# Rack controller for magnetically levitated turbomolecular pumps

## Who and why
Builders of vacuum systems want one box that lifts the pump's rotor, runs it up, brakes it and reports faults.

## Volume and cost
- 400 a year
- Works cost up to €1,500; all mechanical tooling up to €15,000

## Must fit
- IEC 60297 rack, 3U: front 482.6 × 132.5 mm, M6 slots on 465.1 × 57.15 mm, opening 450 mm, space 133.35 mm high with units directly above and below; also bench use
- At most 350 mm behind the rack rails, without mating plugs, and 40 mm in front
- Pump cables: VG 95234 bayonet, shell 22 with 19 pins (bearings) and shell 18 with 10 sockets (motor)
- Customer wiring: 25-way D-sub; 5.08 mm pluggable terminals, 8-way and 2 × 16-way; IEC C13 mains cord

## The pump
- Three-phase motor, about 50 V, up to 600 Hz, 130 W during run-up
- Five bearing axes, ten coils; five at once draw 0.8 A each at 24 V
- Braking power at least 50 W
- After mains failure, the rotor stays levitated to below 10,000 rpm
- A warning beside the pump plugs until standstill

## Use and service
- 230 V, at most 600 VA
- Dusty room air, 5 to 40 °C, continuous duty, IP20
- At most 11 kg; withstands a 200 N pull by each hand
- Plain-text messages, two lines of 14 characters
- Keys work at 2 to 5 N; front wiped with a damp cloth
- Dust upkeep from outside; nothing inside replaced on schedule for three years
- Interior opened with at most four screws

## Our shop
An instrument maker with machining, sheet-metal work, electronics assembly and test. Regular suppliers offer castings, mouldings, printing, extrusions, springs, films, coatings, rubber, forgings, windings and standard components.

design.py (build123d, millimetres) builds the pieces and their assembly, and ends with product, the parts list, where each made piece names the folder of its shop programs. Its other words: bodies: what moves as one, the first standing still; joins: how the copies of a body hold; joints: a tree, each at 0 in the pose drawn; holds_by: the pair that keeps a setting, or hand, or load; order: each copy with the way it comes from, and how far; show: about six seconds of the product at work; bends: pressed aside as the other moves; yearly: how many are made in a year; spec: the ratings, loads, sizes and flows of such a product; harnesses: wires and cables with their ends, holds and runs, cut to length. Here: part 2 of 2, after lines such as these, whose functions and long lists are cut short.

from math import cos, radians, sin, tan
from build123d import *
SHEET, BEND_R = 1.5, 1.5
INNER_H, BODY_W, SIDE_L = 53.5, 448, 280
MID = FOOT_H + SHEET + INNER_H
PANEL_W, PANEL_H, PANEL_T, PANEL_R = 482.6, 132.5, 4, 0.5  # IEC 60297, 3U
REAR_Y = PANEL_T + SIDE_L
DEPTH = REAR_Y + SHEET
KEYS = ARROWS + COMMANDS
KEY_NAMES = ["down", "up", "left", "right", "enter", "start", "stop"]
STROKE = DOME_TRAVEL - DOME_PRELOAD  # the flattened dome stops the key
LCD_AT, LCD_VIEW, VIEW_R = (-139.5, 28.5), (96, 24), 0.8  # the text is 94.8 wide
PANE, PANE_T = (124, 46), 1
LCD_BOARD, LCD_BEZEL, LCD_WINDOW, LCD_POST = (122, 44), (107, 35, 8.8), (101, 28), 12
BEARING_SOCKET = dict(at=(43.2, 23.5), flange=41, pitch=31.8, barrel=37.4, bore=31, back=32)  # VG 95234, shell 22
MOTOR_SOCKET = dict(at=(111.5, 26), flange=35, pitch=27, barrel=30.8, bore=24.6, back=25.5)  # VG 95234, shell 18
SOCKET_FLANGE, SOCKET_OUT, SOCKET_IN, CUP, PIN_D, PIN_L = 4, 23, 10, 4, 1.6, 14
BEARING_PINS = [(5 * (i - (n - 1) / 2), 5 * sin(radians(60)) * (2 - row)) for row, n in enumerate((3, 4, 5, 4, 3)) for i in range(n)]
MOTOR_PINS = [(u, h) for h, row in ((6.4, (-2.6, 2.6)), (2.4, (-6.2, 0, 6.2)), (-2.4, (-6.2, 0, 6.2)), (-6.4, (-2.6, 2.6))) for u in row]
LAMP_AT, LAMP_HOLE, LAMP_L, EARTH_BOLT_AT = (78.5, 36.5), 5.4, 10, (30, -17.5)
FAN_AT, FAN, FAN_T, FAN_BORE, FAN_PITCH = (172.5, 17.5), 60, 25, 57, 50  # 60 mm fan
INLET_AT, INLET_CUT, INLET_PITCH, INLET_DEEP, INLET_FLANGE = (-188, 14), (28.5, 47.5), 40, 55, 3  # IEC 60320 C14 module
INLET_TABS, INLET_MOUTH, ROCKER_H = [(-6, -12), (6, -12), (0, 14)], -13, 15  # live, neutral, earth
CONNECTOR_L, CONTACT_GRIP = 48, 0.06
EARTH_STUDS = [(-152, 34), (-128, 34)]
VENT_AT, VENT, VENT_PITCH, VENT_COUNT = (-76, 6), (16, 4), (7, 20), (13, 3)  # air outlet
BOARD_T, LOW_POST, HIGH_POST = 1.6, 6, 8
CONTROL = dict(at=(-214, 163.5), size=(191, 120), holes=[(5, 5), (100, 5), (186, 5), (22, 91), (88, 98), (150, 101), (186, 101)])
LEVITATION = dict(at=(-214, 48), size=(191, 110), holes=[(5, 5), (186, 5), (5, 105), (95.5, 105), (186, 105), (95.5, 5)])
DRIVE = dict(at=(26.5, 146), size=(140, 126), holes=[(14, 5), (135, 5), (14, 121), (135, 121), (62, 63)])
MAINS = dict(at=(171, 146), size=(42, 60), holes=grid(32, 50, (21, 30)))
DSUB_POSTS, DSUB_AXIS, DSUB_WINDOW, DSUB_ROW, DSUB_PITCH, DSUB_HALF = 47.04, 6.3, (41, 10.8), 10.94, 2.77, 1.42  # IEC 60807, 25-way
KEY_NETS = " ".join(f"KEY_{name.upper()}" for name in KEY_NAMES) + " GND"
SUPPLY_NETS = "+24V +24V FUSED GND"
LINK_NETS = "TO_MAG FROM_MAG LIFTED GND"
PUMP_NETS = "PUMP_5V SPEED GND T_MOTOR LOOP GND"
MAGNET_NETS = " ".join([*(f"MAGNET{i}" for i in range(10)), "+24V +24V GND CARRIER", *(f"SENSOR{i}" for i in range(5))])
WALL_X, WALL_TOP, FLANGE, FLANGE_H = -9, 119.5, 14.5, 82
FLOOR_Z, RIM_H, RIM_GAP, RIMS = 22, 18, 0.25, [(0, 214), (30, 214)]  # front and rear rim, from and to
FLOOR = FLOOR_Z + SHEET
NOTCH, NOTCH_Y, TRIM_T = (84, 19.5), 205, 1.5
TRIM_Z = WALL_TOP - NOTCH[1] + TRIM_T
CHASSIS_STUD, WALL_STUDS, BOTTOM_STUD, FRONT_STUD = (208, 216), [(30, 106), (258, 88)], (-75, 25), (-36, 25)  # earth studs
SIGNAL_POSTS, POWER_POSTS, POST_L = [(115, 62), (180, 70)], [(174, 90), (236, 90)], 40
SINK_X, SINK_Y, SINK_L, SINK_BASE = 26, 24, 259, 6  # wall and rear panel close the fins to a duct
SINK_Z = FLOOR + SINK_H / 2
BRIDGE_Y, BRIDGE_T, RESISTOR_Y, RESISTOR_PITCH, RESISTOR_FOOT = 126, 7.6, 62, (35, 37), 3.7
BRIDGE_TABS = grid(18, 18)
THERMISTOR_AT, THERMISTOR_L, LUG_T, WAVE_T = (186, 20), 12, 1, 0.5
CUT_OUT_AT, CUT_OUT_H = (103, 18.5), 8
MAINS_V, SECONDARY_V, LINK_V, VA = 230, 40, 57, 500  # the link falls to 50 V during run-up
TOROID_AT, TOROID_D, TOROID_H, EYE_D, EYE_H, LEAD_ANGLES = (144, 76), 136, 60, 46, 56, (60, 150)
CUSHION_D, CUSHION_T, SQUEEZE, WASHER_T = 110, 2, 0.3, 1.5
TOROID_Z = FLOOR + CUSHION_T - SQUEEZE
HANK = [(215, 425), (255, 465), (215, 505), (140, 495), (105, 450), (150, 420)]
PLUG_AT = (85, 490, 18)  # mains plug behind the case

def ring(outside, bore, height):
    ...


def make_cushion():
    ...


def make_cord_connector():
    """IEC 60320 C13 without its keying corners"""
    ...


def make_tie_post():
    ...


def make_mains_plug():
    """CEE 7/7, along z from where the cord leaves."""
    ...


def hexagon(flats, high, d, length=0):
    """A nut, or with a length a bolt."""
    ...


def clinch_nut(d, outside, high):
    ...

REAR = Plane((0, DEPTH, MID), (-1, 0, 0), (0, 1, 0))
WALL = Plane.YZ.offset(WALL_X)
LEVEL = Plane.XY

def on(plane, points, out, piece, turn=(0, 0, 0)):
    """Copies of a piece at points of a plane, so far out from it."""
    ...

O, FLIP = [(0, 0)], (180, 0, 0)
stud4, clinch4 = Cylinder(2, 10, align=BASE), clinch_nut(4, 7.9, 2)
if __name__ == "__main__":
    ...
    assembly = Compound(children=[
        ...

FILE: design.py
        *on(LEVEL, [TOROID_AT], FLOOR, make_cushion()),  # Cushion
        *on(LEVEL, [TOROID_AT], TOROID_Z + EYE_H, ring(14, 6.4, WASHER_T)),  # Transformer washer
        *on(LEVEL, [TOROID_AT], TOROID_Z + EYE_H + WASHER_T, hexagon(10, 4, 6, 65)),  # Transformer bolt
        *on(LEVEL, [TOROID_AT], FLOOR_Z, clinch_nut(6, 11, 4), FLIP),  # Transformer nut
        Location(PLUG_AT, (0, -90, 90)) * make_mains_plug(),  # Mains plug
        *on(REAR, [(INLET_AT[0], INLET_AT[1] + INLET_MOUTH)], INLET_FLANGE, make_cord_connector()),  # Cord connector
        *on(WALL, SIGNAL_POSTS, SHEET, stud4, FLIP),  # Post stud
        *on(WALL, POWER_POSTS, 0, stud4),  # Post stud
        *on(WALL, SIGNAL_POSTS, 0, make_tie_post(), (180, 0, 90)),  # Tie post
        *on(WALL, POWER_POSTS, SHEET, make_tie_post()),  # Tie post
    ])


def copies(name, last, first=1):
    return [f"{name}-{i}" for i in range(first, last + 1)]


def made(folder, material, finish, **more):
    return {"folder": folder, "material": material, "finish": finish, **more}


def unit(name, finish, material, grams, **more):
    return {"bought": name, "finish": finish, "material": material, "grams": grams, **more}


def thread(male, d, pitch, top, bottom, x=0):
    return {"male": male, "d": d, "pitch": pitch, "from": [x, 0, top], "to": [x, 0, bottom]}


def put(names, side, travel=30):
    return {"put": [names] if isinstance(names, str) else names, "from": side, "travel": travel}


def group(name, first, *steps):
    return {"group": name, "steps": [{"put": [first]}, *steps]}


UP, DOWN, LEFT, RIGHT, FORE, AFT = [0, 0, 1], [0, 0, -1], [-1, 0, 0], [1, 0, 0], [0, -1, 0], [0, 1, 0]
ALU, PROFILE, STEEL = "aluminium 5052-H32", "aluminium 6063-T6", "galvanised steel DX51D"
BLACK, WHITE, GREEN = "#1c1c1e paint", "#f0f0ee paint", "#6cbf63 plastic"
INLET = "IEC C14 inlet 250 V with two-pole rocker switch, fuse T2.5 A and mains filter"
SOCKET_19, SOCKET_10 = "bayonet receptacle VG 95234 shell 22, 19 pins", "bayonet receptacle VG 95234 shell 18, 10 sockets"
FAN_UNIT, LAMP_UNIT, DSUB = "fan 60 x 25, 12 V 2 W", "panel LED 3 mm red in M5 holder", "D-sub 25 socket, right angle"
DOME_UNIT = "snap dome 10 mm, 3 N, with bonded actuator"
LOW_POSTS, HIGH_POSTS = len(CONTROL["holes"] + LEVITATION["holes"]), len(DRIVE["holes"] + MAINS["holes"])
PRESSED = {"Front panel-1": copies("Display standoff", 4) + ["Earth stud-7"], "Bottom cover-1": copies("Board standoff", LOW_POSTS) + copies("Foot nut", 4) + ["Earth stud-6"],
           "Rear panel-1": [*copies("Panel nut", 10), *copies("Tab nut", 3), *copies("Lid nut", 2), *copies("Fan stud", 4),
                            *copies("Grille standoff", 4), *copies("Earth stud", 2)],
           "Chassis-1": [*copies("Chassis nut", 4), *copies("Drive standoff", HIGH_POSTS), *copies("Chassis leg", 5), "Transformer nut-1",
                         *copies("Earth stud", 5, 3), *copies("Post stud", 4)]}


# ---- Wiring

def rear(at, out, du=0, dh=0):
    return [-at[0] - du, DEPTH + out, MID + at[1] + dh]


def plug(board, ref, **more):
    return {"board": f"{board} board-1", "ref": ref, **more}


def terminals(copy, by, points, out, **more):
    at = [sum(c) / len(points) for c in zip(*points)]
    return {"on": copy, "by": by, "at": at, "out": out, "pins": {str(i): p for i, p in enumerate(points, 1)}, **more}


def cups(copy, socket, pins):
    return terminals(copy, "solder", [rear(socket["at"], -SOCKET_IN - CUP, *p) for p in pins], FORE)


def earth_ring(stud, at, out):  # washer and nut stand higher by the ring's thickness
    return {"on": f"Earth stud-{stud}", "by": "ring M4", "at": at, "out": out}


def winding_leads(angle):
    out, r = [cos(radians(angle)), sin(radians(angle)), 0], TOROID_D / 2
    return terminals("Transformer-1", "lead", [[TOROID_AT[0] + r * out[0], TOROID_AT[1] + r * out[1], TOROID_Z + TOROID_H / 2 + h] for h in (-2.5, 2.5)], out)


def bridge(*corners):
    return terminals("Rectifier-1", "spade 6.3", [[SINK_X + BRIDGE_T + 6, BRIDGE_Y + BRIDGE_TABS[i][0], SINK_Z + BRIDGE_TABS[i][1]] for i in corners], RIGHT)


def harness(name, a, b, way, nets, wire, colours, amps=0.05, ties=(), after="Rear screw-1", pigtail=False, **run):
    """Wires from pin to like pin of two ends; way holds the free lengths, ties and points that it passes.
    A pigtail is soldered to its end b on the bench, and tied and plugged in the case."""
    later = {"after": after} if pigtail else {}
    return {"name": name, "after": b["on"] if pigtail else after, "ends": {"a": a | later, "b": b}, "runs": [{"via": ["a", *way, "b"], **run}],
            "holds": {f"tie{i}": dict(zip(("tie", "at", "along"), tie)) | later for i, tie in enumerate(ties, 1)},
            "wires": [[net, f"a.{i}", f"b.{i}", f"{wire} {colour}", amps[i - 1] if isinstance(amps, list) else amps]
                      for i, (net, colour) in enumerate(zip(nets.split(), colours.split() * 2), 1)]}


def ribbon(name, a, b, way, ways):
    return {"name": name, "after": "Front screw-1", "ends": {"a": a, "b": b}, "runs": [{"via": ["a", *way, "b"], "dressed": True}],
            "cables": [{"kind": f"ribbon {ways}-way", "from": "a", "to": "b"}]}


RAINBOW, EARTH = "brown red orange yellow green blue violet grey white black", ("PE", "0.75 mm2", "green-yellow", 0)
OVER, PRIMARY_A, SECONDARY_A = TRIM_Z + 3.5, round(VA / MAINS_V, 1), round(VA / SECONDARY_V, 1)
POWER_TIES = [(f"Tie post-{i}", [WALL_X + POST_L - 1, y, z + 6], LEFT) for i, (y, z) in enumerate(POWER_POSTS, 3)]
INLET_ENDS = [rear(INLET_AT, -INLET_DEEP - 4, *p) for p in INLET_TABS]
LCD_PLUG = [LCD_AT[0], PANE_T + LCD_POST + BOARD_T + 9, MID + LCD_AT[1] - 10]
HARNESSES = [
    harness("Mains", terminals("Mains inlet-1", "spade 6.3", INLET_ENDS[:2], FORE), plug("Mains", "J1"),
            [48], "L N", "0.75 mm2", "brown blue", PRIMARY_A, cover="sleeve"),
    harness("Primary", plug("Mains", "J2"), winding_leads(LEAD_ANGLES[0]),
            [55], "L1 N", "0.75 mm2", "brown blue", PRIMARY_A, cover="sleeve"),
    # The sides are earthed by their four screws in bare threads, the top cover by its two on serrated washers and bare lands
    harness("Protective earth", terminals("Mains inlet-1", "spade 6.3", INLET_ENDS[2:], FORE),
            earth_ring(1, rear(EARTH_STUDS[0], -SHEET), DOWN), [130, [172, 204, 92], [156, 230, 84]], *EARTH),
    harness("Chassis earth", earth_ring(2, rear(EARTH_STUDS[1], -SHEET), DOWN),
            earth_ring(3, [*CHASSIS_STUD, FLOOR], AFT), [150, [140, 276, 56], [182, 270, 40]], *EARTH),
    harness("Link earth", plug("Drive", "J8"), earth_ring(2, rear(EARTH_STUDS[1], -SHEET - 0.8), LEFT), [85], "GND>PE", "1 mm2", "green-yellow", 0),
    harness("Bottom earth", earth_ring(4, [WALL_X, *WALL_STUDS[0]], DOWN), earth_ring(6, [*BOTTOM_STUD, MID - INNER_H], RIGHT), [112], *EARTH),
    harness("Front earth", earth_ring(4, [WALL_X - 0.8, *WALL_STUDS[0]], AFT), earth_ring(7, [FRONT_STUD[0], PANEL_T, MID + FRONT_STUD[1]], LEFT),
            [140, [-35, 66, 102], [-66, 40, 95]], *EARTH, after="Front screw-1"),
    harness("Secondary", winding_leads(LEAD_ANGLES[1]), bridge(0, 3), [42], "40V_A 40V_B", "2.5 mm2 flex", "yellow yellow", SECONDARY_A),
    harness("Link", bridge(1, 2), plug("Drive", "J1"), [42], "LINK GND", "1.5 mm2", "red black", SECONDARY_A),
    harness("Thermistor", plug("Drive", "J6"),
            terminals("Thermistor-1", "lead", [[SINK_X + 2, THERMISTOR_AT[0] - THERMISTOR_L, SINK_Z + THERMISTOR_AT[1] + h] for h in (-0.8, 0.8)], FORE),
            [48], "T_SINK GND", "AWG26 PTFE", "black black"),
    harness("Brake", plug("Drive", "J3"), terminals("Brake resistor-1", "solder", [[SINK_X + 13.5, RESISTOR_Y + y, SINK_Z] for y in (-40, 40)], RIGHT),
            [135, [58, 125, 82]], "DUMP GUARDED", "0.5 mm2 silicone", "white red", 1.4),
    harness("Brake cut-out", plug("Drive", "J7"),
            terminals("Brake cut-out-1", "lead", [[SINK_X + CUT_OUT_H, CUT_OUT_AT[0], SINK_Z + CUT_OUT_AT[1] + h] for h in (-1, 1)], RIGHT),
            [95, [46, 135, 78]], "LINK GUARDED", "AWG24 PTFE", "red red", 1.4),
    harness("Motor", plug("Drive", "J2"), cups("Drive insert-1", MOTOR_SOCKET, MOTOR_PINS[:3]), [88, "tie1", 160, [WALL_X, POWER_POSTS[1][0], OVER]],
            "OUT_U OUT_V W", "1 mm2", "brown black grey", 6, POWER_TIES[1:], pigtail=True, cover="braid"),
    harness("Pump earth", earth_ring(5, [WALL_X, *WALL_STUDS[1]], DOWN), cups("Drive insert-1", MOTOR_SOCKET, MOTOR_PINS[5:6]),
            [125, [-30, 256, 64], [-92, 254, 75]], *EARTH, pigtail=True),
    harness("Pump sensors", plug("Control", "J5"), cups("Drive insert-1", MOTOR_SOCKET, MOTOR_PINS[3:5] + MOTOR_PINS[6:]),
            [85], PUMP_NETS, "AWG24", RAINBOW, pigtail=True, cover="twisted"),
    harness("Magnets", plug("Levitation", "J2"), cups("Levitation insert-1", BEARING_SOCKET, BEARING_PINS), [55, "tie1", 96], MAGNET_NETS, "AWG24", RAINBOW,
            [0.8] * 10 + [2] * 2 + [0.05] * 7, [("Tie post-2", [WALL_X - POST_L - 4.5, *SIGNAL_POSTS[1]], AFT)], pigtail=True, cover="braid"),
    harness("Magnet supply", plug("Drive", "J4"), plug("Levitation", "J1"),
            [90, "tie1", 90, [WALL_X, POWER_POSTS[0][0], OVER], "tie2", 60], SUPPLY_NETS, "AWG20", "red red orange black", [2, 2, 1, 4],
            [POWER_TIES[0], ("Tie post-2", [WALL_X - 22, 174, 70], DOWN)], cover="twisted"),
    harness("Levitation link", plug("Control", "J4"), plug("Levitation", "J3"), [60], LINK_NETS, "AWG24", RAINBOW),
    harness("Fan", plug("Control", "J6"), terminals("Fan-1", "lead", [rear(FAN_AT, -SHEET - FAN_T, 26, h) for h in (-0.8, 0.8)], FORE),
            [95], "+12V GND", "AWG26", "red black", 0.17, cover="twisted"),
    harness("Lamp", plug("Control", "J7"), terminals("Lamp holder-1", "lead", [rear(LAMP_AT, -LAMP_L, u) for u in (-1, 1)], FORE),
            [100], "LAMP_A LAMP_K", "AWG26", "red black", cover="twisted"),
    harness("Keys", plug("Control", "J3"), plug("Key", "J1"), [95, "tie1", 150, [-84, 62, 66]], KEY_NETS, "AWG26", RAINBOW,
            ties=[("Tie post-1", [WALL_X - POST_L - 2.5, *SIGNAL_POSTS[0]], FORE)], after="Front screw-1", cover="sleeve"),
    ribbon("Drive ribbon", plug("Control", "J1", exit=RIGHT), plug("Drive", "J5", exit=LEFT),
          [268, [-22, NOTCH_Y, 32], [-22, NOTCH_Y, OVER], [70, NOTCH_Y, OVER], [70, NOTCH_Y, 44]], 26),
    ribbon("Display ribbon", plug("Control", "J2", exit=FORE), {"on": "Display-1", "by": "IDC 16", "at": LCD_PLUG, "out": AFT, "row": RIGHT, "exit": DOWN},
          [263, [LCD_AT[0], 155, 32], [LCD_AT[0], 130, 100], [LCD_AT[0], 80, 100], [LCD_AT[0], 55, 45], [LCD_AT[0], 27, 45]], 16),
    {"name": "Mains cord",
     "ends": {"a": {"on": "Mains inlet-1", "drawn": "Cord connector-1", "by": "C13", "at": rear(INLET_AT, INLET_FLANGE + CONNECTOR_L, 0, INLET_MOUTH), "out": AFT},
              "b": {"on": "Mains plug-1", "by": "mould", "at": PLUG_AT, "out": RIGHT}},
     "runs": [["a", 800, [175, 375, 50], [180, 410, 12], *[[x, y, z] for z in (4, 12) for x, y in HANK][:-3], "b"]],
     "cables": [{"kind": "3x0.75 mains cable", "d": 7, "from": "a", "to": "b", "amps": PRIMARY_A}]},
]

product = {
    "name": "Turbomolecular pump rack controller",
    "yearly": 400,
    "pieces": {
        "Front panel": made("front_panel", "aluminium 6061-T6", BLACK),
        "Handle": made("handle", PROFILE, BLACK),
        "Side": made("side", PROFILE, BLACK),
        "Top cover": made("top_cover", ALU, WHITE),
        "Bottom cover": made("bottom_cover", ALU, WHITE),
        "Rear panel": made("rear_panel", ALU, BLACK),
        "Grille": made("grille", ALU, BLACK),
        "Filter mat": made("filter_mat", "felt", "#b4b4b4 felt"),  # open polyester fleece
        "Chassis": made("chassis", STEEL, "zinc steel"),
        "Air seal": made("air_seal", "foam", "black rubber"),
        "Face film": made("face_film", "PC", "#1f201f plastic", flexible=True),
        "Display pane": made("display_pane", "PC", "clear"),
        "Spacer film": made("spacer_film", "polyester film", "black plastic"),
        "Backing film": made("backing_film", "polyester film", "white plastic"),
        "Key board": made("key_board", "FR4", "green plastic"),
        "Control board": made("control_board", "FR4", "green plastic"),
        "Levitation board": made("levitation_board", "FR4", "green plastic"),
        "Drive board": made("drive_board", "FR4", "green plastic"),
        "Mains board": made("mains_board", "FR4", "green plastic"),
        "Heat sink": made("heat_sink", PROFILE, "aluminium"),
        "Thermal pad": made("thermal_pad", "silicone", "grey rubber"),  # ceramic-filled, on glass cloth
        "Cushion": made("cushion", "rubber CR", "black rubber"),
        "Transformer": unit("toroidal transformer 230 V / 40 V 500 VA to IEC 61558, reinforced insulation, thermal cut-out 120 C, potted centre",
                            "#b9814a plastic", "electrical steel", 3700),
        "Brake cut-out": unit("screw-in thermal cut-out M4 with leads, opens at 100 C, 110 V DC 1.5 A", "aluminium", "aluminium", 3,
                              threads=[thread(True, 4, 0.7, 0, -6)]),
        "Snap dome": unit(DOME_UNIT, "stainless steel", "stainless spring steel 301", 0.06, flexible=True),
        "Dome actuator": unit(DOME_UNIT, "white plastic", "PET", 0.001),
        "Display": unit("character LCD module 16 x 2, 122 x 44, TTL inputs, LED backlight 5 V 0.6 W", "#8c9c3c plastic", "glass", 70),
        "Sensor header": unit("pluggable header 5.08, 8-way, right angle", GREEN, "PA6", 4),
        "Remote header": unit("pluggable header 5.08, 2 x 16-way, right angle", GREEN, "PA6", 32),
        "Coding key": unit("coding clip for 5.08 headers", "#e0453c plastic", "PA6", 0.05),
        "Marker strip": unit("self-adhesive marker strip 5.08 x 3.8", "white plastic", "PET", 0.1),
        "Serial socket": unit(DSUB, "#e6e2d8 plastic", "PBT-GF30", 10, threads=[thread(False, 3, 0.5, -0.4, -8, s * DSUB_POSTS / 2) for s in (-1, 1)]),
        "Serial shell": unit(DSUB, "nickel", "steel", 4),
        "Jack post": unit("D-sub jack post M3 x 6", "nickel", "brass", 1, threads=[thread(True, 3, 0.5, 0, -6)]),
        "Levitation socket": unit(SOCKET_19, "nickel", "aluminium", 30),
        "Levitation insert": unit(SOCKET_19, "black plastic", "PBT-GF30", 12),
        "Contact pin": unit(SOCKET_19, "brass", "brass", 0.17),
        "Drive socket": unit(SOCKET_10, "nickel", "aluminium", 24),
        "Drive insert": unit(SOCKET_10, "#45484e plastic", "PBT-GF30", 16),
        "Mains inlet": unit(INLET, "black plastic", "PA6 V0", 110),
        "Rocker": unit(INLET, "black plastic", "PA6 V0", 2),
        "Lamp holder": unit(LAMP_UNIT, "black plastic", "PA6", 0.3, threads=[thread(True, 5, 0.8, 0, -LAMP_L)]),
        "Lamp": unit(LAMP_UNIT, "#d02018 plastic", "PC", 0.2),
        "Fan": unit(FAN_UNIT, "black plastic", "PBT-GF30", 40),
        "Fan rotor": unit(FAN_UNIT, "black plastic", "PBT-GF30", 20),
        "Transistor": unit("MOSFET IRF540N, TO-220, 100 V", "black plastic", "copper", 2),
        "Insulating bush": unit("TO-220 insulating bush M3", "white plastic", "PPS-GF40", 0.1),
        "Rectifier": unit("bridge rectifier GBPC2504, 25 A", "black plastic", "cast epoxy", 18),
        "Brake resistor": unit("aluminium-housed resistor 82 ohm 100 W", "brass", "aluminium", 115),
        "Thermistor": unit("ring-lug NTC thermistor 10 k with leads", "nickel", "brass", 1.5),
        "Transformer washer": unit("DIN 6796 conical spring washer M6", "blackened steel", "spring steel", 1.4),
        "Edge trim": unit("clip-on edge trim for 1.5 sheet", "black plastic", "PA6", 1),
        "Mains plug": unit("moulded mains plug CEE 7/7 with strain relief", "black plastic", "PVC", 45),
        **{name: unit("DIN 6798 serrated lock washer M4", "zinc steel", "spring steel", 0.3) for name in ("Earth washer", "Lid washer")},
        "Tie post": unit("stand-off cable tie mount, threaded M4", "white plastic", "PA6", 2, threads=[thread(False, 4, 0.7, 0, 11)]),
        "Cord connector": unit("moulded cord connector IEC C13 with strain relief", "black plastic", "PVC", 25),
        "Foot": unit("screw-on rubber foot 25 x 12 with moulded-in steel washer", "black rubber", "rubber", 7),
        "Front screw": {"bought": "ISO10642 M4x12", "finish": "blackened steel"},
        **{name: {"bought": standard} for standard, names in {
            "ISO10642 M4x12": ["Handle screw"], "ISO7380 M3x5": ["Cover screw", "Foot screw"], "ISO7045 M4x10": ["Rear screw", "Resistor screw", "Lid screw"],
            "ISO7045 M3x6": ["Display screw", "Board screw", "Drive board screw", "Grille screw"],
            "ISO7045 M3x8": ["Socket screw", "Sink screw"], "ISO4762 M3x8": ["Device screw"], "ISO7045 M4x14": ["Rectifier screw"],
            "DIN137 M3": ["Device washer"], "DIN137 M4": ["Sink washer"],
            "ISO4017 M4x16": ["Earth bolt"], "ISO4017 M6x65": ["Transformer bolt"], "ISO10511 M3": ["Fan nut"], "ISO4032 M4": ["Earth nut"],
            "ISO7089 M3": ["Grille washer"], "ISO4035 M5": ["Lamp nut"], "STUD M3x35": ["Fan stud"], "STUD M4x10": ["Earth stud", "Post stud"],
            "CLINCH M3": ["Panel nut", "Tab nut", "Foot nut"], "CLINCH M4": ["Chassis nut", "Lid nut"], "CLINCH M6": ["Transformer nut"],
            "STANDOFF M3x4": ["Grille standoff"], "STANDOFF M3x6": ["Board standoff"], "STANDOFF M3x8": ["Drive standoff"],
            "STANDOFF M3x10": ["Chassis leg"], "STANDOFF M3x12": ["Display standoff"]}.items() for name in names},
    },
    "bodies": {"case": ["Bottom cover-1"], "rocker": ["Rocker-1"], "rotor": ["Fan rotor-1"],
               **{f"{name} key": [actuator] for name, actuator in zip(KEY_NAMES, copies("Dome actuator", 7))}},
    "joins": [
        *[[piece, sheet, "press"] for sheet, pieces in PRESSED.items() for piece in pieces],  # clinched: the sheet flows under a knurl or hexagon
        *[[part, "Control board-1", "solder"] for part in ("Sensor header-1", "Remote header-1", "Serial socket-1")],  # by tails through the board
        *[[part, "Drive board-1", "solder"] for part in copies("Transistor", 7)],
        *[[key, "Remote header-1", "clamp"] for key in copies("Coding key", 4)],
        *[[strip, "Remote header-1", "glue"] for strip in copies("Marker strip", 2)],
        ["Backing film-1", "Front panel-1", "glue"], ["Key board-1", "Backing film-1", "glue"], ["Spacer film-1", "Key board-1", "glue"],
        *[["Face film-1", under, "glue"] for under in ("Front panel-1", "Spacer film-1", "Display pane-1")], ["Air seal-1", "Chassis-1", "glue"],
        ["Edge trim-1", "Chassis-1", "clamp"], ["Lamp-1", "Lamp holder-1", "press"],
        ["Cord connector-1", "Mains inlet-1", "press"],  # plugged in by hand: spring contacts grip the three pins
    ],
    "joints": [
        {"name": "mains", "type": "hinge", "on": "case", "moves": "rocker", "at": [-INLET_AT[0], DEPTH + INLET_FLANGE - 1.5, MID + INLET_AT[1] + ROCKER_H],
         "axis": UP, "range": [0, 20], "holds_by": ["Rocker-1", "Mains inlet-1"]},
        {"name": "fan", "type": "hinge", "on": "case", "moves": "rotor", "at": [-FAN_AT[0], REAR_Y - FAN_T / 2, MID + FAN_AT[1]], "axis": AFT},
        *[{"name": name, "type": "slide", "on": "case", "moves": f"{name} key", "at": [x, 0, MID + h], "axis": AFT, "range": [0, STROKE]}
          for name, (x, h) in zip(KEY_NAMES, KEYS)],
    ],
    "bends": [list(pair) for pair in zip(copies("Snap dome", 7), copies("Dome actuator", 7))],
    "order": [
        {"put": ["Bottom cover-1"]}, put(copies("Board standoff", LOW_POSTS) + ["Earth stud-6"], DOWN), put(copies("Foot nut", 4), UP),
        put(copies("Foot", 4), DOWN), put(copies("Foot screw", 4), DOWN),
        group("control", "Control board-1", put(["Sensor header-1", "Remote header-1"], UP), put(["Serial socket-1", "Serial shell-1"], UP),
              put(copies("Marker strip", 2), AFT)),
        put("@control", UP), put("Levitation board-1", UP), put(copies("Board screw", LOW_POSTS), UP),
        group("rear", "Rear panel-1", put(copies("Panel nut", 10) + copies("Lid nut", 2) + copies("Grille standoff", 4), FORE), put(copies("Tab nut", 3), UP, 8),
              put(copies("Fan stud", 4) + copies("Earth stud", 2), AFT, 40),
              put(["Levitation socket-1", "Levitation insert-1", *copies("Contact pin", 19)], AFT), put(["Drive socket-1", "Drive insert-1"], AFT),
              put(["Mains inlet-1", "Rocker-1"], AFT, 70), put(copies("Socket screw", 10), AFT), put(["Lamp holder-1", "Lamp-1"], AFT),
              put(["Fan-1", "Fan rotor-1"], FORE, 40), put(copies("Fan nut", 4) + ["Lamp nut-1"], FORE),
              put("Filter mat-1", AFT), put("Grille-1", AFT), put(copies("Grille washer", 4), AFT), put(copies("Grille screw", 4), AFT),
              put("Earth washer-8", FORE), put("Earth bolt-1", FORE),
              *[put(f"Earth {part}", AFT) for part in ("washer-9", "nut-8", "washer-10", "washer-11", "nut-9")]),
        put("@rear", AFT, 80), put(copies("Cover screw", 3), DOWN), put(copies("Jack post", 2) + copies("Coding key", 4), AFT),
        group("sink", "Heat sink-1", put(["Thermal pad-1", "Rectifier-1", "Brake resistor-1", "Brake cut-out-1", "Thermistor-1"], RIGHT),
              put(["Device washer-8", *copies("Sink washer", 5)], RIGHT), put(["Device screw-8", *copies("Resistor screw", 4), "Rectifier screw-1"], RIGHT)),
        group("power bay", "Chassis-1", put(copies("Chassis nut", 2), AFT), put(copies("Chassis nut", 4, 3), FORE), put(copies("Chassis leg", 5), UP),
              put(copies("Drive standoff", HIGH_POSTS) + ["Transformer nut-1", "Earth stud-3"], DOWN),
              put(copies("Earth stud", 5, 4) + copies("Post stud", 2), RIGHT), put(copies("Post stud", 4, 3), LEFT),
              {"put": ["@sink"], "path": [[0, -3, 0], [10, 0, 0], [0, 0, 110]]}, put(copies("Sink screw", 3), DOWN),
              put(["Edge trim-1", "Mains board-1"], UP), put("Drive board-1", [1, 0, 4], 110), put(copies("Drive board screw", HIGH_POSTS), UP),
              # Sink and board are fast before the transistors are dropped in, screwed on and, last, soldered from above
              {"put": copies("Transistor", 7), "path": [[0, 0, 8], [12, 0, 0], [0, 0, 60]]},
              put(copies("Insulating bush", 7), RIGHT, 10), put(copies("Device washer", 7), RIGHT, 10),
              put(copies("Device screw", 7), RIGHT, 12), put(copies("Tie post", 2), LEFT), put(copies("Tie post", 4, 3), RIGHT),
              put("Cushion-1", UP), put("Transformer-1", UP, 110), put("Transformer washer-1", UP), put("Transformer bolt-1", UP, 100)),
        {"put": ["@power bay"], "path": [[0, 0, 11], [0, -300, 0]]}, put(copies("Cover screw", 8, 4), DOWN),
        put("Side-1", RIGHT), put("Side-2", LEFT), put(copies("Rear screw", 6), AFT),
        group("front", "Front panel-1", put(PRESSED["Front panel-1"], FORE), put(["Backing film-1", "Display pane-1"], FORE),
              put("Key board-1", FORE), put("Spacer film-1", FORE), put(copies("Snap dome", 7) + copies("Dome actuator", 7), FORE),
              put("Face film-1", FORE), put("Display-1", AFT), put(copies("Display screw", 4), AFT)),
        put("@front", FORE, 45), put(copies("Front screw", 6), FORE), put(copies("Handle", 2), FORE), put(copies("Handle screw", 4), AFT),
        *[put([f"Earth {part}-{i}" for i in studs], side) for studs, side in (((1, 2), FORE), ((3, 6), UP), ((4, 5), LEFT), ((7,), AFT))
          for part in ("washer", "nut")],
        put("Air seal-1", UP), put("Top cover-1", AFT, 290), put(copies("Lid washer", 2), AFT), put(copies("Lid screw", 2), AFT),
        put("Cord connector-1", AFT), put("Mains plug-1", UP),
    ],
    "harnesses": HARNESSES,
    "show": [{"move": {"mains": 20}, "seconds": 0.6}, {"light": True, "seconds": 1},
             *[{"move": {name: to}, "seconds": 0.3} for name in ("enter", "start") for to in (STROKE, 0)],
             {"move": {"fan": 2160}, "seconds": 3, "steady": True}],
    "spec": {"volts": MAINS_V, "watts": VA, "ip": 20, "range_c": [5, 40],  # volt-amperes during run-up
             "mates": [["Front panel-1", "rack 19"], ["Levitation socket-1", "VG 95234 shell 22"], ["Drive socket-1", "VG 95234 shell 18"],
                       ["Serial shell-1", "D-sub 25"]],
             "flows": [{"of": "air", "in": rear(FAN_AT, -SHEET / 2, 20), "out": rear(VENT_AT, -SHEET / 2)}],
             "loads": [{"on": handle, "newtons": 200, "way": FORE} for handle in copies("Handle", 2)]},
}
